Hi, we need our own pipe and pile cutter. Our decommissioning crews take out old steel piles and pipework along quays. They burn through them now, and on half the sites we no longer get a hot work permit. I want a hydraulic chop saw that hangs from the excavator, grabs the pile, cuts it square and keeps hold of the piece. Our own workshop would build about four a year for our fleet, so it has to be something they can put together and repair without a production line behind them.

Work is steel pipe and piles from 50 to 305 mm across, walls up to 20 mm. The biggest should be through in under 15 minutes. The excavator gives 100 L/min at 210 bar down two hoses, and that's all there is: no electrics. Rigged with its sling it must stay under 1,600 kg, and with the hoses off no wider than 1,900 mm, or it won't sit on our trailers beside the other gear. It should stand on the ground by itself when it's put down.

The loose piece can weigh 300 kg and mustn't drop before somebody has slung it, even if a hose bursts. Some cuts are below the waterline, so it has to work in seawater down to 50 m with a diver beside it. I'd like to keep bought parts and outside work under €60,000 a saw. How you get there is up to you.

## Design

**Room for a 305 mm pipe**

The blade sets everything else, so I start there. An upright pile passes through the whole height of the saw, and the blade must cross it before anything behind the rim touches it. The spindle's mounting reaches 108 mm ahead of its axis, so that much of the radius is lost. A 900 mm blade leaves 450 - 108 = 342 mm. An 800 mm blade would leave 292 mm, too little for 305. So it is a 900 mm carbide-tipped cold saw blade with an 8 mm kerf, bought from a saw maker.

In a 20 mm wall the curved rim's widest bite, at the far side of the pipe, is about 179 mm. At 30 mm/min that is 179 x 8 x 30 = 43 cm³/min, and at an assumed 5 kJ/cm³ it needs 3.6 kW. An orbital motor of 400 cm³ on 100 L/min, through a 4:1 planetary stage, turns the blade at 60 rpm with 4,400 N m, or 28 kW. That leaves room to feed thin work faster. The ring gear reacts three quarters of the 4,600 N m peak on four spring pins at 90 mm radius: 9.6 kN each.

The pipe lies in a V-seat, and the blade comes from behind it. A 305 mm pipe has its front at y = -215, counted from the arm pivots. With 350 mm of feed the rim ends at -220. That is only 5 mm to spare, but the carriage's tongues are then just 8 mm from the front ends of their grooves.

**Holding both sides of the cut**

Two arms swing in and press the pipe into the seat. Each jaw has one finger above the blade and one below, so stump and offcut are both held. The right pair, 60 mm apart inside, passes between the left pair, 200 mm apart. Wide open, the mouth is 436 mm across the teeth.

At full feed the rim passes 11 mm from each pivot's axis, because √(400² + 230²) = 461 mm from the spindle. A 40 mm pin straight through would be sawn. So each arm has two short pins, one above the blade and one below, in bronze bushes. Cylinder and jaw together put up to 67 kN on an arm, 34 kN a pin; over 40 x 61.5 mm of bush that is 14 MPa.

Laid crossways outside the arms, the clamp cylinders would make the saw 2.4 m wide: (627 + 566) x 2. They therefore lie along the sides, between the decks. A 63 mm bore at 135 bar gives 42 kN. On a 178 mm pile its lever is 201 mm, so 8.4 kN m, and the teeth press with 22 to 25 kN over the range of sizes. They press at a slant on small work, so along the feed the two jaws hold with about 40 kN or more, against a thrust that is limited to 25 kN.

Each jaw hangs on a hinge and is locked by a 25 mm pin, so it folds aside to let the blade out. The hinge has play, so a heel on the arm and the locking pin carry the grip. On a 305 mm pipe the heel takes about 25 x 357 / 51 = 175 kN and the pin about 198 kN, over four shear faces: 103 MPa.

One V cannot serve everything. The acetal pads take 160 to 305 mm. For 50 to 160 mm the crew fits small seats and a pair of outer seats, which are stowed on the lower deck.

**Pushing at half a millimetre a second**

A feed cylinder looks simple, but a 63 mm bore at 30 mm/min takes only 0.09 L/min, too little to regulate well, and it would lunge as the teeth break through. I use two Tr30x6 screws, driven by one 12.5 cm³ motor through 2:1 and 6:1. The same speed then takes 0.75 L/min, and 6 L/min gives 240 mm/min. At 30 bar the motor makes 6 N m; times 12, on a 6 mm lead, that is 75 kN ideal, or 15 kN at 20% efficiency. The relief valve stops it at 25 kN, half of what the two 25 kN jacks may carry. My estimate for the blade's buckling is 44 kN, still to be tested.

The nuts push 243 mm above the blade, which tips the carriage with 15 x 0.243 = 3.6 kN m. Tongues 358 mm long take this in acetal liners. A yoke passes under the guides to reach both nuts, and its arms are closed to boxes against twist. Two prongs on it run 6 mm ahead of the rim and butt on the shut jaws, so the feed stalls before the blade can meet them.

**Everything from two hoses**

Oil in the first line shuts the clamps. At 150 bar, with the work gripped, a sequence valve opens and runs blade and feed. Check valves on the cylinders keep the grip if a hose fails. The second line draws the carriage back. It reaches the clamps through a hand lever: by a valve that the carriage must press when it is home, shut, or past that valve to free a jammed saw. Left off its shut position, that lever would drop an unslung piece as the carriage draws back, so it springs shut when let go. A check valve inside it lets the clamps' return oil past, or the jaws couldn't close and the blade would start without a grip. It is a leak-free valve, because 135 / 4 = 34 bar creeping into the line behind it would open the cylinders' 4:1 check valves. Discs on the feed screws show from outside whether the feed still runs.

At 50 m the sea presses with 5 bar, too much for ordinary shaft seals. The spindle, both jacks and the bevel box are full of oil and share a spring-loaded compensator, which holds them 0.4 bar above the sea.

**Plates that our own workshop can join**

Four saws a year pay for no patterns, and the price aim rules out milling a large frame from solid. Each half is a 12 mm S355 deck with two 10 mm laminations only where guides, pivots and walls need them. A 32 mm deck throughout would add 20 mm over some 0.9 m² in each half, about 280 kg, and use up the margin on mass. The frame's plates are laser-cut, and only the guide edges are milled. A peel shim under each liner takes up the plates' tolerance. The frame is bolted up once, lined up, drilled and reamed for its dowels, match-marked and taken apart for paint.

Jaw boxes and covers are laser-cut and bent; pins, bosses and the spindle are turned. Fingers, toothed inserts and the small and outer seats are 450 HB wear steel. Pivot pins and spindle are 42CrMo4. Feed covers are bare 316. Motors, gears, cylinders, jacks, valves and sling are bought.

The lower half is built first, with walls and posts. The upper half gets carriage, spindle and feed, and is lowered on. Blade, arms, jaws, manifold, hood and rails follow. To change the blade, the crew folds the jaws, takes off the clamp disc and slides the blade forward over two acetal rails.

**Against the brief**

- 50 to 305 mm: met, with a change of seats at 160. At 305 the feed has 5 mm over, and a pipe 1% oversize uses 3.5 of them. The last 1.5 mm are all that regrinding may take off the blade's radius.
- Under 15 minutes: met by calculation. 40 mm of approach and 305 mm of cut at 30 mm/min take 11.5 minutes. The cutting force is to be tested.
- A square cut: not shown. V-seats on both sides of the blade line the pipe up with it, but how far the blade wanders has to be measured in trial cuts.
- 100 L/min at 210 bar, two hoses, no electrics: met for all the drives, but missed for cuts in air, which also need a cooling-water hose to the rear wall. A water tank on the saw, pumped up by hand before the cut, must replace that hose, and come off for dives, where the sea could crush it. Its size, its place among the hoses and its fixing are to be worked out, within what the other parts still to be added leave of the last 200 kg.
- Under 1,600 kg rigged: met so far, 1,400 kg without the stronger clamps, the water tank, the feet's soles and the diver's stop valve and guard.
- Width 1,900 mm: met, 1,651 mm over the rail brackets.
- Stands by itself: met on a hard quay, on four 90 mm feet, with 19 mm of air under the arms. The sling pulls from roughly above the centre of mass, 250 mm behind the front feet and 405 mm ahead of the rear ones. On soil the feet, 50 mm across, would sink under 1.7 MPa on average, so they need wide soles.
- 300 kg offcut: missed. One finger of each jaw gives 2 x 11 kN x 0.2 = 4.4 kN against 2.9 kN, and a friction hold wants twice the weight, 5.9 kN. So the clamp cylinders need a wider bore, to push with 57 kN, not 42, before the blade starts at 150 bar. Arms, pins and thin pipes have to be worked out for that: the 40 mm pin in the rod's eye, for one, would bend at some 680 MPa, close to where its steel yields. The check valves cover a burst hose. A long offcut also tips, so the hold is to be tested, and the test must set the longest piece.
- Seawater to 50 m: to be tested. Most of the steel relies on its paint.
- A diver beside it: missed so far. Blade and jaws are open at the mouth, and only the excavator's lever stops them. A stop valve within the diver's reach must dump the first line, and a guard for the mouth is to be worked out.
- €60,000: not costed. Bought parts and outside work have to be priced and added up before release. Laser-cut plates, little milling and catalogue drives serve it.

Some weak spots stay open. The carriage has 0.8 mm of side play in the blade's plane, and relies on the cut to hold it to one side; if it chatters in the first cuts, thicker liners must take up the play. The blade has no brake, but at 60 rpm it holds only ½ x 3.1 x 6.3² = 62 J, which an assumed 10 N m of drag in gears and motor would use up in about a turn; its run-down is to be timed. Changing seats costs time on small work. Opening the jaws takes somebody's hand on the lever.

**Before these jaws hold a pile**

The stronger clamps, the water tank, the feet's wide soles and the diver's stop valve and guard aren't in the model below yet, and all of them hold up its release.

design.py (build123d, millimetres) builds the pieces and their assembly, and ends with product, the parts list, where each made piece names the folder of its shop programs. Its other words: bodies: what moves as one, the first standing still; joins: how the copies of a body hold; joints: a tree, each at 0 in the pose drawn; stops: copies that meet at the end of a range; loops: pins that close a linkage; couples: gears, screws, belts and cables; followers: pushed along until they touch; cables: drawn only; order: each copy with the way it comes from, and how far; show: about six seconds of the product at work; stands: false if it is held, hung or bolted down; mounted: what a wall, door or bench holds; yearly: how many are made in a year; spec: the ratings, loads, sizes and flows of such a product; drives: what moves each axis; tools: tool points with their payload; tolerances: datums, sizes and fits that matter, by piece. Part 1 of 5:

FILE: design.py
"""Hydraulic chop saw for pipe and piles to 305 mm: site build, hung on a four-leg sling and clamped on a pile.

x runs across, y from the arm pivots to the rear. Heights are counted from the blade's plane, the middle of the frame.
"""
import math
from collections import namedtuple

from build123d import *


# ---------------------------------------------------------------- pose
BLADE_Z = 380  # blade's plane above the ground
SHUT, SHUT_MOST = 60, 66  # arms: degrees from wide open on the pile and at the end of the stroke; on a 305 pipe they stand at 39
SPINDLE_Y, SPINDLE_BACK, SPINDLE_FRONT = 560, 580, 230  # feed: as it stands, and its two ends
PILE_D, PILE_WALL, PILE_TOP, PILE_Y = 177.8, 10, 395, 18.4
CUT_FEED = 176

# ---------------------------------------------------------------- frame
EDGE_BREAK = 0.4  # on cut edges that a hand meets; small pieces are tumbled instead
DECK_T, DECK_IN = 12, 113
DECK_TOP = DECK_IN + DECK_T
DECK_X, DECK_REAR = 757, 1345
PIVOT_X, NOSE_R = 400, 170
SLOT_X, SLOT_REAR = 146.5, 762  # carriage slot
HORN = [(SLOT_X, 8, 10), (160, -15, 8), (188, -15, 8), (188, 66, 21)]  # front end of each guide; corners are (x, y, radius)
NOSE = [(PIVOT_X - NOSE_R, 66, 21), (PIVOT_X - NOSE_R, -NOSE_R, NOSE_R), (PIVOT_X + NOSE_R, -NOSE_R, NOSE_R)]
EAR = (746, 110)  # tag line hole
LAM_T, LAM_X, LAM_REAR = 10, 525, 1130  # two laminations lie inside each deck
LAM_IN = DECK_IN - 2 * LAM_T
GROOVE_X, GROOVE_FRONT, GROOVE_REAR = 166.5, 42, 760
KEEPER_T, KEEPER_REAR = 12, 820
KEEPER_IN = LAM_IN - KEEPER_T
GUIDE_BOLTS = [(182, 281), (182, 444), (182, 620), (126, 790)]
HORN_SCREW = (170, 15)
SEAT_BOLTS = [(182, 110), (245, 110)]
SEAT_PLATE_T = 6
WALL_T, WALL_X, WALL_FRONT, WALL_REAR = 20, 500, 10, 1100
WALL_BOLT_Y = [40 + 170 * k for k in range(7)]
REAR_WALL_Y, REAR_BOLT_X = WALL_REAR - WALL_T / 2, (250, 400)
EDGE_X, EDGE_PITCH = 726, 50  # row of lashing slots and posts
POST_D, POST_STUD, POST_Y = 34, 42, (212, 662, 1262)
EDGE_SLOT_Y = [y for y in range(POST_Y[0], 1320, EDGE_PITCH) if y not in POST_Y]
WINDOW_X, WINDOW_Y, WINDOW = 650, (400, 590, 750, 950, 1070), (110, 50)
EYE_X, EYE_Y = 555, (350, 1005)
LEDGE_BOLTS, LEDGE_REAR = [(546, y) for y in (40, 100, 200)], 240  # through deck and laminations, outside the walls
NOSE_HOLE_D, NOSE_HOLE_R, NOSE_HOLE_ANGLES = 8, 152, (-73, -31)
PIN_D, PIN_L, FRAME_PIN_Y = 10, 50, (125, 975)  # ISO 2338 dowels: they locate each deck and its laminations on the walls
STAND_D, STAND_H = 50, 90  # under the lifting eyes
REST_X, REST_Y, REST_BOLT_Y, REST_T, REST_TOP = 285, (230, 830), (300, 760), 20, -8  # rails under the blade

# ---------------------------------------------------------------- V-seat, one above and one below the blade
SEAT_T, SEAT_REAR = 20, 145
SEAT_IN = KEEPER_IN - SEAT_T
SEAT_V = [(25, 112, 6), (114, 42, 10), (140, 55, 10)]  # takes 160 to 305
SMALL_V, SMALL_V_HALF, SMALL_V_ANGLE = 0, 36, 27  # root of the V that takes 50 to 160, in the pad's place
OUTER_SEAT_T, OUTER_V_HALF, OUTER_SEAT_STOWED = 10, 150, (-150, 1320)  # the same V, across the whole mouth
BACK_X, BACK_W, BACK_H = (82, 140), 40, 50  # blocks behind the pads
SEAT_SCREWS = [(s * x, y) for s in (-1, 1) for x, y in ((118, 82), (68, 118))]
PAD_T, LIP_T, SEAT_SPACER, SEAT_SPACER_D = 20, 10, 22, 28
LIP_IN = SEAT_IN - PAD_T - SEAT_SPACER - LIP_T

# ---------------------------------------------------------------- arms, drawn wide open about their pivot
ARM_T, ARM_IN = 15, 141
ARM_TOP = ARM_IN + ARM_T
PUSH, HINGE, LOCK = (227, 93.5), (180, -117), (84, -173)  # cylinder pin, jaw hinge, locking pin
BOSS_H, PIVOT_BOSS_D, PUSH_BOSS_D, BOSS_SPIGOT = 18, 80, 96, 56
BOSS_TOP = ARM_TOP + BOSS_H
PIVOT_D, PUSH_D, HINGE_D, LOCK_D = 40, 40, 20, 25
RUN, SLIP, PRESS, LIGHT_PRESS = 0.08, 0.06, 0.08, 0.05  # taken off, or added to, the shaft
END_PLAY = 0.5
PIVOT_CAP_R, PUSH_CAP_R, CAP_T = 30, 37, 8  # screw circles
BUSH_D, HOUSING_D, HOUSING_FLANGE, HOUSING_SCREW_R = 48, 62, 116, 45
HOUSING_IN, HOUSING_TOP = 79, 137
KNUCKLE_D, KNUCKLE_SPLIT, HINGE_PLAY = 40, 59, 1.5
SLEEVE_D, ROD_EYE_W, SET_SCREW_Z = 50, 40, 108
JAW_T, JAW_IN = 10, ARM_TOP + 0.5
JAW_TOP = JAW_IN + JAW_T
JAW_CORNER, JAW_FRONT_ANGLE, JAW_SIDE_ANGLE = (121, -225), 171, 59  # outer faces of the jaw box
JAW_FRONT, JAW_SIDE, JAW_BEND_R, CHEEK_ROUND = 140, 99, 24, 6
INNER_T, INNER_TOP, DOUBLER_T, DOUBLER = 12, ARM_IN - 1, 15, (24, 134)  # inside the jaw box
INNER_IN = INNER_TOP - INNER_T
LOCK_BOSS_D, LOCK_BOSS_H = 42, 15
LOCK_TOP = JAW_TOP + LOCK_BOSS_H
LOCK_NOSE, LOCK_NOSE_ANGLE, LOCK_NOSE_OUT = 10, 15, 4
GREASE_Z, GREASE_GROOVE, GREASE_D = 107, (37, 6), 4  # in the pivot pin, at the middle of its bush
SADDLE_T, SADDLE_H, SADDLE_SIDE = 15, 254, 62
SADDLE_BOLTS = [(118, 76), (118, -76), (66, 76), (66, -76), (92, 0)]  # from the box's corner, and height
SADDLE_SPARES = [(118, 0), (66, 0), (92, 76), (92, -76)]
FINGER_T, FINGER_IN = 15, {"left": 100, "right": 30}  # the right pair passes between the left
FINGER_EDGE = [(-21, -213), (-78, -392), (-150, -452)]  # the insert butts here
INSERT_EDGE = [(-75, -218), (-115, -371), (-182, -425)]  # tips of the teeth
INSERT_BOLTS = [(-8, -258), (-38, -358), (-96, -441)]
LOBE_D, LOBE_NECK, LASER_PLAY = 32, 20, 0.3
TOOTH_PITCH, TOOTH_H = 12.5, 5
FINGER_SPACER, FINGER_SPACER_D = (25, -336), 30
HANGING_D, FINGER_HANGING, ARM_HANGING = 15, (76, -292), (188, 0)  # holes for a lifting shackle
WASHER_D, WASHER_T = 50, 4
TAB_T, TAB_W, TAB_FLAT, TAB_RISE, TAB_ANGLE = 6, 40, 26, 80, 50

# ---------------------------------------------------------------- clamp cylinders and their anchors
ANCHOR = (631, 660)
CYLINDER_BORE, CYLINDER_ROD, CYLINDER_TUBE, CYLINDER_CLOSED, CYLINDER_STROKE = 63, 40, 78, 566, 265
CLAMP_BAR, CLAMP_FORCE = 135, 42000  # 22 to 25 kN at each jaw's teeth
BARREL_FROM, BARREL_TO, ROD_EYE_L = 48, 470, 62
ROD_STUD = (27, 34)  # M27x2, and its length
CYLINDER_PORTS = [(175, 62, 36), (175, 62, 62)]
ANCHOR_T, ANCHOR_Y, ANCHOR_H = 10, (545, 1000), 176
ANCHOR_BOLTS = [(y, z) for y in (590, 926) for z in (-62, 62)] + [(y, z) for y in (740, 865, 965) for z in (-22, 22)]
RIB_T, RIB_IN, RIB_Y, ANCHOR_WEB_Y = 15, 63, (615, 895), 805

# ---------------------------------------------------------------- carriage and spindle, about the spindle's axis
CARRIAGE_T, CARRIAGE_TOP, CARRIAGE_X, CARRIAGE_ENDS = 25, 111, 144, (-180, 178)
CARRIAGE_UNDER = CARRIAGE_TOP - CARRIAGE_T
TONGUE_T, WAY_PLAY, LINER_BACK, WAY_SHIM_T = 10, 0.2, 4, 2
SIDE_PLAY = 0.8  # between the two liners, in the blade's own plane; the cut holds the carriage to one side
TONGUE_X = GROOVE_X - LINER_BACK - SIDE_PLAY / 2
LINER_LIP_W, LINER_LIP_H = 3, 1  # keeps the shim in
WAY_Z = (LAM_IN + WAY_SHIM_T + DECK_IN) / 2
RING_T, RING_R, RING_BOLTS = 15, 143, [(x, y) for x in (-120, 120) for y in (-48, 40)] + [(0, 124)]
PACKER_T, FOOT_W, FOOT_T, FOOT_BOLT = 15, 210, 20, 85
FOOT_UNDER = CARRIAGE_TOP + RING_T + PACKER_T
FOOT_BOLTS = [(x, y) for x in (-FOOT_BOLT, FOOT_BOLT) for y in (-FOOT_BOLT, FOOT_BOLT)]
SHIM_T, YOKE_T, YOKE_Y, STRIKER_T = 8, 20, (30, 182), 10
YOKE_TOP = CARRIAGE_UNDER - SHIM_T
OUTER_YOKE_BOLTS, STRIKER_BOLTS = [(x, y) for x in (-120, 120) for y in (68, 144)], [(-42, 155), (42, 155)]
WEB_T, WEB_X, WEB_INSET = 10, (100, 392), 8  # they close each arm of the yoke to a box
FLOOR_T, FLOOR_Z, FLOOR_X, ACCESS_D = 12, 12, 86, 38  # the box's floor
PRONG_X, PRONG_LEAD = (180, 285), 6  # its prong stands so far ahead of the blade's rim
YOKE_BOLTS = OUTER_YOKE_BOLTS + STRIKER_BOLTS
LUG_T, LUG_W, LUG_Y, GUSSET_T, GUSSET_Y = 20, 70, 150, 12, 45
SPIGOT_D, CASE_D, CASE_BOTTOM, CASE_TOP = 160, 200, 34, 185
CASE_FLANGE_D, CASE_SCREW_R = 204, 90
CASE_BORE, PILOT_H = 140, 10
SKIRT_D, SKIRT_Z, SKIRT_GAP = 145, 24, 0.5  # labyrinth ahead of the seal
BEARING_D, BEARING_OD, BEARING_T, BEARING_B, BEARING_C = 70, 125, 26.25, 24, 21  # ISO 355 30214
CUP_SEAT, CONE_SEAT = BEARING_OD - 0.03, BEARING_D + 0.03  # N6 and m5; the upper cone slides, to set the pair
LOWER_CONE, UPPER_CONE = 52, 128
SEAL_D, SEAL_OD, SEAL_W = 100, 130, 12  # DIN 3760
SLEEVE_BORE, SEAL_SLEEVE_L = 90, 16  # the seal runs on it
THREAD_Z, SPLINE_Z = (126, 143), (163, 192)
Spline = namedtuple("Spline", "d teeth module angle shift")
SPINDLE_SPLINE, MOTOR_SPLINE = Spline(65, 24, 2.5, 20, 0.8), Spline(40, 18, 2, 30, 0.45)  # JIS D 2001 and DIN 5480
GEAR_Z, SUN_D, GEAR_RATIO, PLANETS = (197, 255), 50, 4, 4  # module 2.5: 20, 20 and 60 teeth
ADAPTER_Z, ADAPTER_FLANGE_T, ADAPTER_D = 267, 15, 156
ADAPTER_PORT_Z, BLEED_Z = 306, 316
MOTOR_Z, MOTOR_W, MOTOR_H, MOTOR_SPIGOT, MOTOR_BOLT = 335, 120, 152, 100, 43
MOTOR_BOLTS = [(x, y) for x in (-MOTOR_BOLT, MOTOR_BOLT) for y in (-MOTOR_BOLT, MOTOR_BOLT)]
MOTOR_PORTS, MOTOR_DRAIN, MOTOR_PORT_X = [(-20, 118), (20, 118)], (0, 82), -66
BLADE_D, BLADE_T, BLADE_TEETH, BLADE_BORE = 900, 6.5, 90, 80
TIP_H, TIP_T, KERF = 12, 6, 8
HUB_D, HUB_T, HUB_BOLT_R, CLAMP_T = 158, 29, 58, 15
DOWEL_D, DOWEL_OVER, DOWEL_L, DOWEL_IN = 16, 0.015, 32, 10  # m6

# ---------------------------------------------------------------- feed
SCREW_X, SCREW_Z, SCREW_D, SCREW_LEAD, JOURNAL_D = 350, 243, 30, 6, 20
NUT_D, NUT_FLANGE, NUT_SCREW_R, NUT_FLOAT, NUT_PLATE_T = 38, 68, 27, 2.5, 10
CROSS_Y, CROSS_Z, WORM_RATIO, BEVEL_RATIO = 915, 195, 6, 2
GEAR_CASE, GEAR_FOOT_T = 100, 13
OIL_PORT_DROP, OIL_WAY_D = 33, 6  # each gear case's port for the compensator, under the cross shaft
GEAR_FOOT_BOLTS = [(x, y) for x in (-67, 67) for y in (-38, 38)]
STUB_END, STUB_PIN, COUPLING_D = 105, 82, 32  # shaft ends, from the middle of each gear case
FEED_MOTOR_D, FEED_MOTOR_L, FEED_MOTOR_BOLT, FEED_PORT_X, FEED_PORT_Z = 60, 120, 40, -58, (62, 96)
BLOCK_T, BLOCK_W, BLOCK_H, BLOCK_Y, BLOCK_BOLT_X = 25, 166, 167, (60, 985), 55
BLOCK_BUSH_D = 25
FACE_BOLTS = [(-61, 152), (61, 152), (0, 53)]  # across, and above the deck
BUSH_SCREW = 26  # four of them round each front bush
COVER_SCREW_Z = (50, 125)
WING_T, WING_X, WING_FRONT, FACE_T = 10, 246, -15, 4
COVER_T, COVER_Y, LID_T, LID_W, LID_Y = 3, (60.5, 1005), 2, 158, (100, 970)
LID_SCREWS = [(x, 185 + 175 * k) for x in (-68, 68) for k in range(5)] + [(0, LID_Y[0] + 12), (0, LID_Y[1] - 12)]
DISC_D, DISC_T, DISC_HUB, DISC_L, DISC_Y = 72, 5, 36, 35, 5
SHEET_T = 4
CROSS_FRONT = [(95, 807), (150, 862), (263, 862)]
CROSS_TOP = CROSS_Z + GEAR_CASE / 2
HATCH_SCREWS = [(x, CROSS_Y + y) for x in (-36, 36) for y in (-36, 20)]
OUTER_HATCH_SCREWS = [(x, CROSS_Y + 30) for x in (-118, 118)]

# ---------------------------------------------------------------- hood and valves
HOOD_X, HOOD_FRONT, HOOD_CORNER, HOOD_REAR, HOOD_TOP, HOOD_SKIRT = 440, 1012, 1195, 1280, 335, 80
HOOD_UNDER = HOOD_TOP - SHEET_T
OPENING_X, OPENING_REAR = (120, 250), 1062
LEG_X, LEG_W, LEG_FLANGE, LEG_BOLT_Y, GROMMET_D = 432, 130, 46, 32, 38
MANIFOLD_X, MANIFOLD_Y, MANIFOLD_D, MANIFOLD_H = (50, 300), 1125, 100, 110
GALLERY_A, GALLERY_B, GALLERY_D, WAY_D, LINK_D = (1109, 294), (1147, 250), 20, 16, 12  # (y, z) of each gallery, and drills
RELIEF_X, BLADE_B_X, BLADE_A_X, SERVICE_X = (90, 135), 178, 226, (180, 268)
MANIFOLD_BOLTS = [(x, MANIFOLD_Y + 27) for x in (66, 284)]
MOUNT_X, MOUNT_W, MOUNT_T, MOUNT_BOLT, MOUNT_BOLT_Y = (75, 275), 50, 10, 13, 1034  # the manifold's brackets
BIG_PORT, SMALL_PORT = (27, 2), (14, 1.5)  # ISO 9974-1 ports: the stud's seal ring bears on the flat face round them
STUD_L = {BIG_PORT: 16, SMALL_PORT: 12}
SEAL_CONE, CAVITY_THREAD, CAVITY_SIDE, CAVITY_LAND, CAVITY_LEAD = (29.4, 3.1, 15), 19, (25, 36), (23, 50), 20  # ISO 7789, M27x2, two ports
BIG_TAIL, SMALL_TAIL, INLET_X, STANDPIPE_D = 62, 52, 600, 28
BIG_ELBOW, SMALL_ELBOW, RETURN_REGULATOR_L = (36, 60), (30, 45), 40  # out of the port, then across
REGULATOR, REGULATOR_SIZE = (-45, 1205), (90, 56, 45)
REGULATOR_SCREWS = [(-32, 0), (32, 0)]
COMPENSATOR, COMPENSATOR_Z = (-260, 1130), 178
COMPENSATOR_PORTS = [(0, 0), (26, -15), (26, 15)]  # across and up: to the spindle, the left jack and the bevel case
COMPENSATOR_BOLTS = [(x, 70) for x, _ in SEAT_SCREWS[1::2]]  # in the lower deck these holes stow the small seats
NOZZLES, WATER_TEE = [(-120, 3), (120, -3)], (0, 0)  # in the rear wall, one jet on each face of the blade
TEE_OUT, TEE_BARB = 100, 45
HOME_Z = YOKE_TOP - YOKE_T - STRIKER_T / 2
HOME_SIZE, HOME_SCREWS = (60, 48, 60), [(-20, -15), (20, 15)]  # the home valve, behind the rear wall
PLUNGER_D, PLUNGER_OUT, PLUNGER_TRAVEL, PLUNGER_PRESSED = 12, 35, 10, 6  # it opens at 3
SELECTOR, SELECTOR_SIZE, SELECTOR_SCREWS = (190, 1280), (84, 56, 40), [(-20, -20), (20, -20)]  # under the upper deck's rear edge
LEVER_L, LEVER_W, LEVER_SWING = 62, 12, 45

# ---------------------------------------------------------------- guard rails and sling
TUBE_D, TUBE_WALL = 33.7, 3.2
RAIL_X, RAIL_Z, RAIL_Y, RAIL_END_X, RAIL_BEND = 798.5, 308, (143, 1330), 612, 68
BRACKET_T, BRACKET_RING, BRACKET_Y, FOOT_PLATE_T = 10, 27, (500, 840, 1180), 10
SIDE_FOOT, SIDE_FOOT_X, SIDE_FOOT_BOLT = (135, 100), 603, (45, 30)
FRONT_FOOT, FRONT_FOOT_Y, FRONT_FOOT_BOLT = (100, 160), 250, (30, 50)
REAR_FOOT_Y = 1290
BRACKET_Z = DECK_TOP + FOOT_PLATE_T
SLING_Y, SLING_TOP = 600, 1580  # the front legs are the shorter, so that it hangs within 4 degrees of level
MASTER_LINK, SUB_LINK, EYE_LINK = (20, 52, 70), (16, 32, 75), (14, 22, 38)  # bar, radius and straight of the centre line
EYE_HEAD, HOOK_BOWL, HOOK_EYE, HOOK_L, HOOK_BAR = 32, 33, 20, 105, 13
ROPE_D, THIMBLE_R, THIMBLE_D = 11, 22, 12

PITCH = {5: 0.8, 6: 1, 8: 1.25, 10: 1.5, 12: 1.75, 16: 2, 20: 2.5}
CLEAR = {6: 6.6, 8: 9, 10: 11, 12: 13.5, 16: 17.5, 20: 21}
SINK = {10: 22.4}  # ISO 10642
CLINCH_D = 8.7  # hole of an M6 self-clinching nut
ON_END = (Align.CENTER, Align.CENTER, Align.MIN)
UP, DOWN, RIGHT, LEFT, BACK, FRONT = (0, 0, 1), (0, 0, -1), (1, 0, 0), (-1, 0, 0), (0, 1, 0), (0, -1, 0)


# ================================================================ drawing aids
def polar(r, angle, about=(0, 0)):
    return about[0] + r * math.cos(math.radians(angle)), about[1] + r * math.sin(math.radians(angle))


def ring_of(r, count, first=0, about=(0, 0)):
    return [polar(r, first + 360 * k / count, about) for k in range(count)]


def four(dx, dy, about=(0, 0)):
    return [(about[0] + x, about[1] + y) for x in (-dx, dx) for y in (-dy, dy)]


def both(points):
    """The points, and their mirror images in x."""
    return [*points, *[(-p[0], *p[1:]) for p in reversed(points)]]


def enclosed(edges):
    with BuildSketch() as face:
        add(Face(Wire(edges)))
    return face.sketch


def outline(*corners):
    """A face through corners (x, y) or (x, y, radius)."""
    spots, turns = [Vector(c[0], c[1]) for c in corners], []
    for k, (here, corner) in enumerate(zip(spots, corners)):
        r = corner[2] if len(corner) > 2 else 0
        a, b = (spots[k - 1] - here).normalized(), (spots[(k + 1) % len(spots)] - here).normalized()
        half = math.radians(a.get_angle(b)) / 2
        reach = r / math.tan(half)
        turns.append((here + a * reach, here + (a + b).normalized() * (r / math.sin(half) - r), here + b * reach) if r else (here, None, here))
    edges = []
    for (start, middle, end), following in zip(turns, turns[1:] + turns[:1]):
        if middle is not None:
            edges.append(Edge.make_three_point_arc(start, middle, end))
        if (following[0] - end).length > 1e-4:
            edges.append(Edge.make_line(end, following[0]))
    return enclosed(edges)


def all_round(tooth, count):
    """The face inside so many copies of one tooth's line."""
    return enclosed([edge.rotate(Axis.Z, 360 * k / count) for k in range(count) for edge in tooth.edges()])


def belt(*wheels):
    """A face inside a belt that runs anticlockwise round circles (x, y, radius); a negative radius is a hollow."""
    ways = []
    for a, b in zip(wheels, wheels[1:] + wheels[:1]):
        ways.append(math.degrees(math.atan2(b[1] - a[1], b[0] - a[0]) - math.asin((b[2] - a[2]) / math.dist(a[:2], b[:2]))))
    with BuildSketch() as face:
        with BuildLine():
            for k, (x, y, r) in enumerate(wheels):
                sweep_angle = (ways[k] - ways[k - 1]) % 360 - (360 if r < 0 else 0)
                if r:
                    ThreePointArc(*[polar(r, ways[k - 1] - 90 + sweep_angle * f, (x, y)) for f in (0, 0.5, 1)])
                following = wheels[(k + 1) % len(wheels)]
                Line(polar(r, ways[k] - 90, (x, y)), polar(following[2], ways[k] - 90, following[:2]))
        make_face()
    return face.sketch


# A bent sheet: one face runs along the line, which is drawn in the plane; the metal lies to its left; r is the inside radius.
Fold = namedtuple("Fold", "plane line t r")


def folded(fold):
    """The section of a bent sheet."""
    t, r, spots, near, far = fold.t, fold.r, [Vector(*p) for p in fold.line], [], []
    ways = [(b - a).normalized() for a, b in zip(spots, spots[1:])]
    for here, a, b in zip(spots, ways[:1] + ways, ways + ways[-1:]):
        across = Vector(-a.Y - b.Y, a.X + b.X) * (t / (1 + a.dot(b)))
        turn = a.cross(b).Z
        radii = (0, 0) if abs(turn) < 1e-9 else (r + t, r) if turn > 0 else (r, r + t)
        near.append((here.X, here.Y, radii[0]))
        far.append(((here + across).X, (here + across).Y, radii[1]))
    return fold.plane * outline(*near, *reversed(far))


def pierce(d, spots):
    """Round holes in the sketch that is being drawn."""
    with Locations(*spots):
        Circle(d / 2, mode=Mode.SUBTRACT)


def turned(*profile):
    """Revolves (diameter, z) or (diameter, z, chamfer) about the z axis, in the part that is being built."""
    spots, points = [Vector(p[0] / 2, p[1]) for p in profile], []
    for k, (here, p) in enumerate(zip(spots, profile)):
        points += [here + (spots[(k + s) % len(spots)] - here).normalized() * p[2] for s in (-1, 1)] if len(p) > 2 else [here]
    revolve(Plane.XZ * outline(*[(v.X, v.Y) for v in points]), axis=Axis.Z)


def rod(d, start, way, length, mode=Mode.ADD):
    with Locations(Plane(start, z_dir=way)):
        Cylinder(d / 2, length, align=ON_END, mode=mode)


def block(x, y, z, mode=Mode.ADD):
    with Locations((sum(x) / 2, sum(y) / 2, sum(z) / 2)):
        Box(x[1] - x[0], y[1] - y[0], z[1] - z[0], mode=mode)


def hexagon(across_flats, start, way, length, mode=Mode.ADD):
    with BuildSketch(Plane(start, z_dir=way)) as head:
        RegularPolygon(across_flats / 2, 6, major_radius=False)
    extrude(head.sketch, amount=length, dir=way, mode=mode)


# A drilled hole. kind: "drill", "ream" or "tap"; a blind one ends in the drill's point; sink: the countersink's diameter.
Bore = namedtuple("Bore", "kind d depth at along blind pitch sink")


def bores(kind, d, depth, spots, along=DOWN, blind=False, pitch=None, sink=0):
    return [Bore(kind, d, depth, at, along, blind, pitch or (PITCH[d] if kind == "tap" else 0), sink) for at in spots]


def through(kind, d, t, spots, **more):
    """Holes through a plate that lies on z = 0."""
    return bores(kind, d, t, [(x, y, t) for x, y in spots], **more)


def drill(holes):
    """Cuts the holes in the part that is being built. Threads stand at their major diameter."""
    for kind in dict.fromkeys(h._replace(at=None) for h in holes):
        core, deep = kind.d - kind.pitch, kind.depth + 3 * kind.pitch
        mouth = [(kind.sink, 0), (kind.d, (kind.sink - kind.d) / 2)] if kind.sink else [(kind.d, 0)]
        point = [(core, kind.depth), (core, deep)] * bool(kind.pitch) + [(0, deep + 0.3 * core)] if kind.blind else [(0, kind.depth)]
        with BuildPart() as tool:
            turned((0, 0), *mouth, (kind.d, kind.depth), *point)
        with Locations(*[Plane(h.at, z_dir=h.along) for h in holes if h._replace(at=None) == kind]):
            add(tool.part, mode=Mode.SUBTRACT)


def spacer(d, bore, length, holes=()):
    with BuildPart() as part:
        turned((bore, 0, 0.5), (d, 0, 1), (d, length, 1), (bore, length, 0.5))
        drill(holes)
    return part.part


def pin(d, length, holes=()):
    with BuildPart() as part:
        turned((0, 0), (d, 0, 1), (d, length, 1), (0, length))
        drill(holes)
    return part.part


def nipple(start, way):
    """A grease nipple, DIN 71412, on the part that is being built."""
    hexagon(7, start, way, 4)
    rod(4.5, start, way, 8)
    with Locations(Vector(start) + Vector(way) * 9):
        Sphere(3.2)


def tapped_ends(d, depth, length):
    return bores("tap", d, depth, [(0, 0, 0)], UP, blind=True) + bores("tap", d, depth, [(0, 0, length)], blind=True)


# ================================================================ frame
LUG_SLOT_Y = (SPINDLE_FRONT + GUSSET_Y, SPINDLE_BACK + LUG_Y + LUG_T)  # its ends stop the feed
BLOCK_BOLTS = [(SCREW_X + x, y + BLOCK_T / 2) for x in (-BLOCK_BOLT_X, BLOCK_BOLT_X) for y in BLOCK_Y]
WALL_BOLTS = [(WALL_X, y) for y in WALL_BOLT_Y] + [(x, REAR_WALL_Y) for x in REAR_BOLT_X]
HOUSING_SCREWS = ring_of(HOUSING_SCREW_R, 4, 0, (PIVOT_X, 0))
SIDE_FEET = [(SIDE_FOOT_X, y) for y in (*BRACKET_Y, REAR_FOOT_Y)]
RAIL_BOLTS = [p for foot in SIDE_FEET for p in four(*SIDE_FOOT_BOLT, foot)] + four(*FRONT_FOOT_BOLT, (RAIL_END_X, FRONT_FOOT_Y))
GEAR_BOLTS = [(at + x, CROSS_Y + y) for at in (-SCREW_X, 0, SCREW_X) for x, y in GEAR_FOOT_BOLTS]
LEG_BOLTS = [(LEG_X + 30, MANIFOLD_Y + y) for y in (-LEG_BOLT_Y, LEG_BOLT_Y)]
COMPENSATOR_FEET = [(COMPENSATOR[0] + x, COMPENSATOR[1] + y) for x, y in COMPENSATOR_BOLTS]
FRAME_PINS, REST_BOLTS = [(WALL_X, y) for y in FRAME_PIN_Y], [(REST_X, y) for y in REST_BOLT_Y]
MOUNT_FEET = [(x + s * MOUNT_BOLT, MOUNT_BOLT_Y) for x in MOUNT_X for s in (-1, 1)]
SELECTOR_FEED = (SELECTOR[0], SELECTOR[1] - SELECTOR_SIZE[1] / 2 - SMALL_ELBOW[0])
STOWING_BOLTS = [(OUTER_SEAT_STOWED[0] + s * SEAT_BOLTS[0][0], OUTER_SEAT_STOWED[1]) for s in (-1, 1)]  # in the lower deck


def guide_holes():
    """What deck and laminations have in common, on the right side."""
    with BuildSketch() as holes:
        with Locations(*GUIDE_BOLTS, *SEAT_BOLTS, *WALL_BOLTS, *LEDGE_BOLTS, *BLOCK_BOLTS):
            Circle(CLEAR[12] / 2)
        with Locations(*REST_BOLTS):
            Circle(CLEAR[10] / 2)
        with Locations((PIVOT_X, 0)):
            Circle((HOUSING_D + LASER_PLAY) / 2)
        with Locations((SCREW_X, sum(LUG_SLOT_Y) / 2)):
            RectangleRounded(LUG_W + 14, LUG_SLOT_Y[1] - LUG_SLOT_Y[0], 6)
    return holes.sketch


DECK_HOLES = (through("tap", 12, DECK_T, both(RAIL_BOLTS) + GEAR_BOLTS + [(-x, y) for x, y in STOWING_BOLTS])
              + through("tap", 10, DECK_T, both(HOUSING_SCREWS + LEG_BOLTS) + COMPENSATOR_FEET + MOUNT_FEET)
              + through("tap", 6, DECK_T, [(SELECTOR[0] + x, SELECTOR[1] + y) for x, y in SELECTOR_SCREWS])
              + through("drill", CLEAR[8], DECK_T, both([HORN_SCREW])))
DECK_DOWEL_HOLES = through("ream", PIN_D, DECK_T, both(FRAME_PINS), sink=PIN_D + 2 * EDGE_BREAK)


def deck_blank():
    edge = [(PIVOT_X + NOSE_R, 95, 30), (600, 128, 30), (695, 138, 30), (738, 70, 22), (782, 108, 24), (DECK_X, 165, 50), (DECK_X, DECK_REAR, 30)]
    with BuildPart() as blank:
        with BuildSketch():
            add(outline(*both([(SLOT_X, SLOT_REAR, SLOT_X), *HORN, *NOSE, *edge])))
            add(guide_holes(), mode=Mode.SUBTRACT)
            add(guide_holes().mirror(Plane.YZ), mode=Mode.SUBTRACT)
            pierce(CLEAR[20], both([EAR, *[(EDGE_X, y) for y in POST_Y], *[(EYE_X, y) for y in EYE_Y]]))
            pierce(60, both([ANCHOR]))  # way to the cylinder's rear pin
            pierce(30, [SELECTOR_FEED])  # for the selector's inlet
            with Locations(*both([(EDGE_X, y) for y in EDGE_SLOT_Y])):
                SlotOverall(30, 20, rotation=90, mode=Mode.SUBTRACT)
            with Locations(*both([(WINDOW_X, y) for y in WINDOW_Y])):
                SlotOverall(*WINDOW, mode=Mode.SUBTRACT)
        extrude(amount=DECK_T)
    return blank.part


def make_deck():
    with BuildPart() as deck:
        add(deck_blank())
        chamfer([edge for face in deck.faces().filter_by(Plane.XY) for edge in face.outer_wire().edges()], EDGE_BREAK)
        drill(DECK_HOLES + DECK_DOWEL_HOLES)
    return deck.part


NOSE_HOLES = [polar(NOSE_HOLE_R, angle, (PIVOT_X, 0)) for angle in NOSE_HOLE_ANGLES]
LAMINATION_HOLES = through("drill", CLEAR[8], LAM_T, [HORN_SCREW]) + through("drill", NOSE_HOLE_D, LAM_T, NOSE_HOLES)
LAMINATION_DOWEL_HOLES = through("ream", PIN_D, LAM_T, FRAME_PINS)
RUN_OUT_R = 8


def lamination_blank(stock=0):
    """stock is left for the mill, on the edge that the liner lies against."""
    edge = GROOVE_X - stock
    groove = [(220, KEEPER_REAR, 30), (edge, KEEPER_REAR), (edge, GROOVE_FRONT), (SLOT_X, GROOVE_FRONT)]
    ledge = [(PIVOT_X + NOSE_R, LEDGE_REAR, 30), (LAM_X, LEDGE_REAR + 50, 30)]
    with BuildPart() as blank:
        with BuildSketch():
            add(outline(*HORN, *NOSE, *ledge, (LAM_X, LAM_REAR, 20), (220, LAM_REAR, 20), *groove))
            add(guide_holes(), mode=Mode.SUBTRACT)
            pierce(2 * RUN_OUT_R, [(GROOVE_X, GROOVE_FRONT + RUN_OUT_R - 2)])  # the cutter runs out here
            pierce(CLEAR[10], [*HOUSING_SCREWS, LEG_BOLTS[0]])
            pierce(CLEAR[12], GEAR_BOLTS[-4:])
        extrude(amount=LAM_T)
    return blank.part


def make_lamination():
    with BuildPart() as plate:
        add(lamination_blank())
        drill(LAMINATION_HOLES + LAMINATION_DOWEL_HOLES)
    return plate.part


STOP_X, STOP_HOLES = 100, through("drill", CLEAR[12], 2 * LAM_T, GUIDE_BOLTS[-1:])


def make_liner_stop():
    """With its one bolt out, the liner slides out of the frame's rear."""
    edge = GROOVE_X - LASER_PLAY
    with BuildPart() as stop:
        extrude(outline((STOP_X, GROOVE_REAR, 10), (edge, GROOVE_REAR, 2), (edge, KEEPER_REAR, 2), (STOP_X, KEEPER_REAR, 15)), amount=2 * LAM_T)
        drill(STOP_HOLES)
    return stop.part


KEEPER_HOLES = through("tap", 12, KEEPER_T, GUIDE_BOLTS) + through("tap", 8, KEEPER_T, [HORN_SCREW])


def make_keeper():
    """The guide's inner strip: it keeps the liner in; the seat's beam is welded across each pair."""
    with BuildPart() as strip:
        with BuildSketch():
            add(outline(*HORN, (270, 66, 12), (270, 150, 20), (212, 205, 20), (212, KEEPER_REAR, 15), (STOP_X, KEEPER_REAR, 15),
                        (STOP_X, SLOT_REAR + 4, 10), (SLOT_X, SLOT_REAR + 4, 4)))
            pierce(CLEAR[12], SEAT_BOLTS)
        extrude(amount=KEEPER_T)
        drill(KEEPER_HOLES)
    return strip.part


LINER_L, LINER_W, LINER_H = GROOVE_REAR - GROOVE_FRONT - 0.6, GROOVE_X - SLOT_X, 2 * LAM_T - WAY_SHIM_T
WAY_SHIM_W = LINER_W - LINER_LIP_W


def make_way_liner():
    """A channel along x, open upward, in which the carriage's tongue slides."""
    with BuildPart() as liner:
        Box(LINER_L, LINER_H, LINER_W, align=ON_END)
        with Locations((0, 0, LINER_BACK)):
            Box(LINER_L, TONGUE_T + WAY_PLAY, LINER_W, align=ON_END, mode=Mode.SUBTRACT)
        with Locations((0, (LINER_H + LINER_LIP_H) / 2, WAY_SHIM_W)):
            Box(LINER_L, LINER_LIP_H, LINER_LIP_W, align=ON_END)
    return liner.part


def make_way_shim():
    """Lies under the liner; its leaves are peeled off until the liner just fills the groove, whatever the plates' thickness."""
    with BuildPart() as shim:
        Box(WAY_SHIM_W, LINER_L, WAY_SHIM_T, align=ON_END)
    return shim.part


def edge_holes(kind, d, depth, spots):
    return [h for s in (-1, 1) for h in bores(kind, d, depth, [(u, s * LAM_IN, WALL_T / 2) for u in spots], (0, -s, 0), blind=True)]


SIDE_WALL_HOLES = edge_holes("tap", 12, 22, WALL_BOLT_Y) + through("tap", 16, WALL_T, ANCHOR_BOLTS)
WALL_DOWEL_HOLES = edge_holes("ream", PIN_D, PIN_L - DECK_TOP + LAM_IN + 1, FRAME_PIN_Y)
REAR_WALL_HOLES = (edge_holes("tap", 12, 22, [s * x for s in (-1, 1) for x in REAR_BOLT_X])
                   + through("drill", PLUNGER_D + 4, WALL_T, [(0, HOME_Z)])
                   + through("tap", SMALL_PORT[0], WALL_T, [*NOZZLES, WATER_TEE], pitch=SMALL_PORT[1])
                   + through("tap", 8, WALL_T, [(x, HOME_Z - y) for x, y in HOME_SCREWS]))


def make_side_wall():
    with BuildPart() as wall:
        with BuildSketch():
            with Locations(((WALL_FRONT + WALL_REAR) / 2, 0)):
                RectangleRounded(WALL_REAR - WALL_FRONT, 2 * LAM_IN, 2)
        extrude(amount=WALL_T)
        drill(SIDE_WALL_HOLES + WALL_DOWEL_HOLES)
    return wall.part


def make_rear_wall():
    with BuildPart() as wall:
        with BuildSketch():
            RectangleRounded(2 * WALL_X - WALL_T - 1, 2 * LAM_IN, 2)
        extrude(amount=WALL_T)
        drill(REAR_WALL_HOLES)
    return wall.part


def make_post():
    end = DECK_IN + POST_STUD
    with BuildPart() as post:
        turned((0, -end), (20, -end, 2), (20, -DECK_IN), (POST_D, -DECK_IN, 1), (POST_D, DECK_IN, 1), (20, DECK_IN), (20, end, 2), (0, end))
    return post.part


def make_stand():
    """Set down, the saw stands on four of these, with arms and jaws clear of the ground."""
    with BuildPart() as stand:
        turned((0, -STAND_H), (STAND_D, -STAND_H, 5), (STAND_D, 0, 1), (20, 0), (20, POST_STUD, 2), (0, POST_STUD))
    return stand.part


REST_H = REST_TOP + LAM_IN
REST_HOLES = bores("tap", 10, 26, [(y, 0, REST_T / 2) for y in REST_BOLT_Y], BACK, blind=True)


def make_blade_rest():
    """With its clamp disc off the blade lies on two of these, and slides out over them; the disc's screws draw it up again."""
    front, rear = REST_Y
    with BuildPart() as rest:
        extrude(outline((front, 0), (rear, 0), (rear, REST_H, 10), (front + 50, REST_H, 60), (front, REST_H - 20, 10)), amount=REST_T)
        drill(REST_HOLES)
    return rest.part


# ================================================================ V-seat
SEAT_HOLES = through("tap", 12, SEAT_T, both(SEAT_BOLTS)) + through("drill", CLEAR[10], SEAT_T, SEAT_SCREWS, sink=SINK[10])
PAD_HOLES = through("drill", CLEAR[10], PAD_T, SEAT_SCREWS)
LIP_HOLES = through("drill", CLEAR[10], LIP_T, SEAT_SCREWS, sink=SINK[10])
SEAT_SPACER_HOLES = bores("tap", 10, SEAT_SPACER, [(0, 0, SEAT_SPACER)])


def make_seat_beam():
    rear, inner = SEAT_REAR + BACK_W + 10, BACK_X[0] - 7
    with BuildPart() as beam:
        with BuildSketch():
            add(outline(*both([(28, 120, 12), (116, 50, 10), (160, 75, 20), (262, 75, 12), (262, SEAT_REAR, 12), (205, rear, 12), (inner, rear, 6),
                               (inner, SEAT_REAR + 20, 30), (45, SEAT_REAR, 30)])))
        extrude(amount=SEAT_T)
        drill(SEAT_HOLES)
    return beam.part


def make_seat_back():
    """The pads butt on it, so their screws carry no grip."""
    with BuildPart() as back:
        Box(BACK_X[1] - BACK_X[0], BACK_W, BACK_H)
    return back.part


def seat_pad(t, holes):
    with BuildPart() as pad:
        with BuildSketch():
            add(outline(*both([*SEAT_V, (SEAT_V[-1][0], SEAT_REAR, 8)])))
        extrude(amount=t)
        drill(holes)
    return pad.part


def make_seat_pad():
    return seat_pad(PAD_T, PAD_HOLES)


def make_seat_lip():
    """The pad next to the blade, which backs the pipe at the cut."""
    return seat_pad(LIP_T, LIP_HOLES)


def small_flank(x):
    return x, SMALL_V - x * math.tan(math.radians(SMALL_V_ANGLE))


def make_small_seat():
    """Its nose is narrow, so that the jaws' tips pass it; it is always fitted together with the outer seats."""
    nose = (*small_flank(SMALL_V_HALF), 3)
    with BuildPart() as seat:
        with BuildSketch():
            add(outline((0, SMALL_V, 10), *both([nose, (SMALL_V_HALF, 60, 25), (SEAT_V[-1][0], 60, 10), (SEAT_V[-1][0], SEAT_REAR, 8)])))
        extrude(amount=PAD_T)
        drill(PAD_HOLES)
    return seat.part


OUTER_SEAT_HOLES = through("drill", 12.5, OUTER_SEAT_T, both(SEAT_BOLTS[:1]))


def make_outer_seat():
    """For work of 50 to 160 one goes on the outside of each deck, under the two inner seat bolts, its V in line with the small seat's.
    It leads the pipe in from anywhere in the mouth, and backs it beyond the left fingers, so that the offcut is held between two seats."""
    x, y = SEAT_BOLTS[0]
    ear = [(x + 20, -10, 30), (x + 20, y + 20, 15), (x - 20, y + 20, 15), (x - 40, y, 20)]
    with BuildPart() as seat:
        with BuildSketch():
            add(outline((0, SMALL_V, 10), *both([(*small_flank(OUTER_V_HALF), 8), *ear])))
            pierce(20, both([HORN_SCREW]))
        extrude(amount=OUTER_SEAT_T)
        drill(OUTER_SEAT_HOLES)
    return seat.part


def make_seat_spacer():
    return pin(SEAT_SPACER_D, SEAT_SPACER, SEAT_SPACER_HOLES)


def make_seat_plate():
    with BuildPart() as plate:
        with BuildSketch():
            RectangleRounded(34, 70, 5)
            Circle(CLEAR[12] / 2, mode=Mode.SUBTRACT)
        extrude(amount=SEAT_PLATE_T)
    return plate.part


# ================================================================ pivots and arms
PIVOT_HOUSING_HOLES = bores("drill", CLEAR[10], LAM_IN - HOUSING_IN, [(x, y, HOUSING_IN) for x, y in ring_of(HOUSING_SCREW_R, 4)], UP)
PIVOT_PIN_END = HOUSING_IN - END_PLAY
GREASE_HOLES = bores("drill", GREASE_D, GREASE_GROOVE[0], [(GREASE_GROOVE[0] / 2, 0, GREASE_Z)], LEFT)
PIVOT_PIN_HOLES = (bores("tap", 12, 24, [(0, 0, PIVOT_PIN_END)], UP, blind=True) + GREASE_HOLES
                   + bores("drill", CLEAR[8], CAP_T, [(x, y, BOSS_TOP + CAP_T) for x, y in ring_of(PIVOT_CAP_R, 4, 15)]))
PIVOT_BOSS_HOLES = bores("tap", 8, 15, [(x, y, BOSS_TOP) for x, y in ring_of(PIVOT_CAP_R, 4, 15)], blind=True)
PUSH_BOSS_HOLES = bores("tap", 10, BOSS_H, [(x, y, BOSS_TOP) for x, y in ring_of(PUSH_CAP_R, 4, 60)])
PUSH_CAP_HOLES = bores("drill", CLEAR[10], WASHER_T, [(x, y, WASHER_T) for x, y in ring_of(PUSH_CAP_R, 4, 60)])
PUSH_CAP_HOLES += through("drill", CLEAR[10], WASHER_T + CAP_T, [(0, 0)])


def make_pivot_housing():
    with BuildPart() as housing:
        turned((BUSH_D, HOUSING_IN, 0.5), (HOUSING_FLANGE, HOUSING_IN, 1), (HOUSING_FLANGE, LAM_IN, 0.5), (HOUSING_D, LAM_IN),
               (HOUSING_D, HOUSING_TOP, 1), (BUSH_D, HOUSING_TOP, 1))
        drill(PIVOT_HOUSING_HOLES)
    return housing.part


def make_pivot_bush():
    """Its flange is the arm's thrust washer; its bore closes to size as it is pressed in."""
    top, bore = ARM_IN - END_PLAY, PIVOT_D + PRESS
    with BuildPart() as bush:
        turned((bore, HOUSING_IN, 0.5), (BUSH_D + PRESS, HOUSING_IN, 1), (BUSH_D + PRESS, HOUSING_TOP), (HOUSING_D + 6, HOUSING_TOP),
               (HOUSING_D + 6, top, 0.5), (bore, top, 1))
    return bush.part


def pivot_pin_blank():
    d, floor, (low, high) = PIVOT_D - RUN, GREASE_GROOVE[0], (GREASE_Z + s * GREASE_GROOVE[1] / 2 for s in (-1, 1))
    with BuildPart() as blank:
        turned((0, PIVOT_PIN_END), (d, PIVOT_PIN_END, 1.5), (d, low), (floor, low), (floor, high), (d, high), (d, BOSS_TOP),
               (PIVOT_BOSS_D - 2, BOSS_TOP), (PIVOT_BOSS_D - 2, BOSS_TOP + CAP_T), (0, BOSS_TOP + CAP_T))
    return blank.part


SCALLOP_D, SCALLOPS = 30, ring_of(42, 4, 60)


def make_pivot_pin():
    """One above and one below: the blade passes between them. Grease comes through the bolt in its inner end, and flushes the bush."""
    with BuildPart() as part:
        add(pivot_pin_blank())
        with Locations(*[(x, y, BOSS_TOP) for x, y in SCALLOPS]):
            Cylinder(SCALLOP_D / 2, CAP_T, align=ON_END, mode=Mode.SUBTRACT)
        drill(PIVOT_PIN_HOLES)
    return part.part


def make_pin_washer():
    with BuildPart() as washer:
        with BuildSketch():
            Circle(WASHER_D / 2)
            Circle(CLEAR[12] / 2, mode=Mode.SUBTRACT)
        extrude(amount=WASHER_T)
    return washer.part


ARM_HOLES = through("ream", LOCK_D, ARM_T, [LOCK])


def make_arm_plate():
    heel = [(*jaw_line(-JAW_T - 0.2, 0, side)[2], 0) for side in (62, 92)]  # the jaw box bears here, so the hinge carries no grip
    with BuildPart() as plate:
        with BuildSketch():
            add(belt((0, 0, 47), (-3, -181, 8), (102, -192, 14), *heel, (HINGE[0] - 9, HINGE[1] + 2, 0), (HINGE[0] + 12, HINGE[1], 0),
                     (260, -15, -50), (*PUSH, PUSH_BOSS_D / 2 + 2), (70, 127, -80)))
            pierce(BOSS_SPIGOT + LASER_PLAY, [(0, 0), PUSH])
            pierce(KNUCKLE_D + LASER_PLAY, [HINGE])
            pierce(HANGING_D, [ARM_HANGING])
        extrude(amount=ARM_T)
        drill(ARM_HOLES)
    return plate.part


def boss(d, bore, holes=(), stock=0):
    """stock is left in the bore, to be reamed after welding."""
    bore, mouth = bore - 2 * stock, 1 + stock
    with BuildPart() as part:
        turned((bore, ARM_IN, mouth), (BOSS_SPIGOT, ARM_IN, 1), (BOSS_SPIGOT, ARM_TOP), (d, ARM_TOP, 0.5), (d, BOSS_TOP, 1.5),
               (bore, BOSS_TOP, mouth))
        drill(holes)
    return part.part


def make_pivot_boss():
    return boss(PIVOT_BOSS_D, PIVOT_D, PIVOT_BOSS_HOLES)

def make_push_boss():
    return boss(PUSH_BOSS_D, PUSH_D, PUSH_BOSS_HOLES)


def push_cap_blank():
    with BuildPart() as blank:
        turned((0, 0), (PUSH_BOSS_D - 3, 0, 0.5), (PUSH_BOSS_D - 3, WASHER_T, 0.5), (54, WASHER_T), (54, WASHER_T + CAP_T, 2), (0, WASHER_T + CAP_T))
    return blank.part


def make_push_cap():
    with BuildPart() as cap:
        add(push_cap_blank())
        drill(PUSH_CAP_HOLES)
    return cap.part


WELD_PLAY = 0.25  # pins through two welded lugs
PUSH_PIN_L, SLEEVE_L = 2 * BOSS_TOP, ARM_IN - ROD_EYE_W / 2 - 1
PUSH_PIN_HOLES = tapped_ends(10, 18, PUSH_PIN_L)
SLEEVE_HOLES = bores("tap", 5, (SLEEVE_D - PUSH_D) / 2 + 2, [(SLEEVE_D / 2, 0, SET_SCREW_Z - ROD_EYE_W / 2 - 0.5)], LEFT)
ARM_KNUCKLE_L, JAW_KNUCKLE_L = JAW_TOP - KNUCKLE_SPLIT - 0.5, 2 * KNUCKLE_SPLIT
ARM_KNUCKLE_HOLES = bores("tap", 8, (KNUCKLE_D - HINGE_D) / 2 + 2, [(KNUCKLE_D / 2, 0, SET_SCREW_Z - KNUCKLE_SPLIT - 0.5)], LEFT)
JAW_KNUCKLE_HOLES = bores("tap", 10, (KNUCKLE_D - HINGE_D) / 2 + 3, [(KNUCKLE_D / 2, 0, KNUCKLE_SPLIT)], LEFT)


def make_push_pin():
    return pin(PUSH_D - WELD_PLAY, PUSH_PIN_L, PUSH_PIN_HOLES)


def make_push_sleeve():
    return spacer(SLEEVE_D, PUSH_D, SLEEVE_L, SLEEVE_HOLES)


def make_arm_knuckle():
    """Wide enough for the jaw to settle on its locking pin and heel; a screw plugs its grease hole."""
    return spacer(KNUCKLE_D, HINGE_D + HINGE_PLAY, ARM_KNUCKLE_L, ARM_KNUCKLE_HOLES)


def make_jaw_knuckle():
    return spacer(KNUCKLE_D, HINGE_D, JAW_KNUCKLE_L, JAW_KNUCKLE_HOLES)


def make_hinge_pin():
    return pin(HINGE_D - WELD_PLAY, 2 * JAW_TOP)


# ================================================================ jaws
def jaw_line(out, front, side):
    """Front end, corner and side end of a face that lies so far outside the jaw box."""
    on_front, on_side = polar(out, JAW_FRONT_ANGLE + 90, JAW_CORNER), polar(out, JAW_SIDE_ANGLE - 90, JAW_CORNER)
    half = (JAW_FRONT_ANGLE - JAW_SIDE_ANGLE) / 2
    corner = polar(out / math.sin(math.radians(half)), JAW_SIDE_ANGLE + half + 180, JAW_CORNER)
    return [polar(front, JAW_FRONT_ANGLE, on_front), corner, polar(side, JAW_SIDE_ANGLE, on_side)]


JAW_OUT, JAW_INWARD = (*polar(1, JAW_FRONT_ANGLE + 90), 0), (*polar(1, JAW_FRONT_ANGLE - 90), 0)
JAW_TONGUE = (Vector(*HINGE) - Vector(*JAW_CORNER)).dot(Vector(*polar(1, JAW_SIDE_ANGLE))) - KNUCKLE_D / 2 - 0.1


def saddle_spots(out, spots=SADDLE_BOLTS):
    return [(*jaw_line(out, s, 0)[0], z) for s, z in spots]


JAW_BOX_FOLD = Fold(Plane.XY, jaw_line(0, JAW_FRONT, JAW_TONGUE), JAW_T, JAW_BEND_R)
SADDLE_FOLD = Fold(Plane.XY, jaw_line(SADDLE_T, JAW_FRONT, SADDLE_SIDE), SADDLE_T, JAW_BEND_R + JAW_T)
JAW_BOX_HOLES = bores("drill", CLEAR[12], JAW_T, saddle_spots(0), JAW_INWARD)
SADDLE_HOLES = bores("drill", CLEAR[12], SADDLE_T, saddle_spots(SADDLE_T, SADDLE_BOLTS + SADDLE_SPARES), JAW_INWARD)


def make_jaw_box():
    with BuildPart() as box:
        extrude(folded(JAW_BOX_FOLD._replace(line=jaw_line(0, JAW_FRONT, JAW_SIDE))), amount=JAW_IN, both=True)
        extrude(folded(JAW_BOX_FOLD), amount=KNUCKLE_SPLIT - 4, both=True)  # tongue to the hinge
        drill(JAW_BOX_HOLES)
    return box.part


CHEEK_LINE, CHEEK_REAR = jaw_line(0, JAW_FRONT, JAW_SIDE - 4), [(90, -84, 50), (-12, -98, 55)]


def cheek_blank():
    front, corner, side = CHEEK_LINE
    with BuildPart() as cheek:
        with BuildSketch():
            add(outline(front, (*corner, JAW_BEND_R + JAW_T), side, *CHEEK_REAR))
            pierce(LOCK_D + LASER_PLAY, [LOCK])
        extrude(amount=JAW_T)
    return cheek.part


def jaw_cheek(face):
    """Lid or floor of the jaw box; its outer face is rounded off along the box."""
    front, corner, side = CHEEK_LINE
    run_out = [polar(20, JAW_FRONT_ANGLE, front), corner, polar(20, JAW_SIDE_ANGLE, side)]
    with BuildPart() as core:
        extrude(outline(run_out[0], (*corner, JAW_BEND_R + JAW_T), run_out[2], (run_out[2][0], 0), (run_out[0][0], 0)), amount=JAW_T, dir=UP)
        fillet(core.edges().group_by(Axis.Z)[face].filter_by(lambda e: max(v.Y for v in e.vertices()) < 0), CHEEK_ROUND)
    with BuildPart() as cheek:
        add(cheek_blank())
        add(core.part, mode=Mode.INTERSECT)
    return cheek.part


def make_right_hand_cheek():
    return jaw_cheek(-1)


def make_left_hand_cheek():
    return jaw_cheek(0)


INNER_HOLES = through("ream", LOCK_D, INNER_T, [LOCK])
DOUBLER_HOLES = through("tap", 12, DOUBLER_T, SADDLE_BOLTS)


def make_inner_cheek():
    """With the outer cheek it forks round the arm plate: the locking pin is in double shear, and the heel is backed on both sides."""
    front, corner, side = jaw_line(-JAW_T, JAW_FRONT, JAW_SIDE - 4)
    with BuildPart() as cheek:
        with BuildSketch():
            add(outline(front, (*corner, JAW_BEND_R), side, *CHEEK_REAR))
        extrude(amount=INNER_T)
        drill(INNER_HOLES)
    return cheek.part


def make_jaw_doubler():
    """Welded all round behind the box's front; it takes the saddle's bolts, and their twist to the cheeks."""
    with BuildPart() as doubler:
        block(DOUBLER, (-INNER_IN, INNER_IN), (0, DOUBLER_T))
        drill(DOUBLER_HOLES)
    return doubler.part


LOCK_BOSS_HOLES = bores("tap", 6, (LOCK_BOSS_D - LOCK_D) / 2 + 1, [(-LOCK_BOSS_D / 2, 0, LOCK_BOSS_H / 2)], RIGHT)


def make_lock_boss():
    """The screw in the upper one enters the pin, and keeps it in."""
    return spacer(LOCK_BOSS_D, LOCK_D, LOCK_BOSS_H, LOCK_BOSS_HOLES)


LOCK_PIN_D, LOCK_PIN_L = LOCK_D - WELD_PLAY, 2 * LOCK_TOP + LOCK_NOSE_OUT
LOCK_PIN_HOLES = (bores("tap", 10, 18, [(0, 0, LOCK_PIN_L)], blind=True)
                  + bores("drill", CLEAR[6], 4, [(-LOCK_PIN_D / 2, 0, LOCK_PIN_L - LOCK_BOSS_H / 2)], RIGHT, blind=True))
TAB_FOLD = Fold(Plane.XZ, [(-TAB_W / 2, 0), (TAB_FLAT, 0), polar(TAB_RISE, TAB_ANGLE, (TAB_FLAT, 0))], TAB_T, 8)
TAB_HOLES = through("drill", CLEAR[10], TAB_T, [(0, 0)])


def make_lock_pin():
    """Its tapered nose lifts the sagging jaw into line."""
    tip = LOCK_PIN_D - 2 * LOCK_NOSE * math.tan(math.radians(LOCK_NOSE_ANGLE))
    with BuildPart() as part:
        turned((0, 0), (tip, 0), (LOCK_PIN_D, LOCK_NOSE), (LOCK_PIN_D, LOCK_PIN_L, 1), (0, LOCK_PIN_L))
        drill(LOCK_PIN_HOLES)
    return part.part
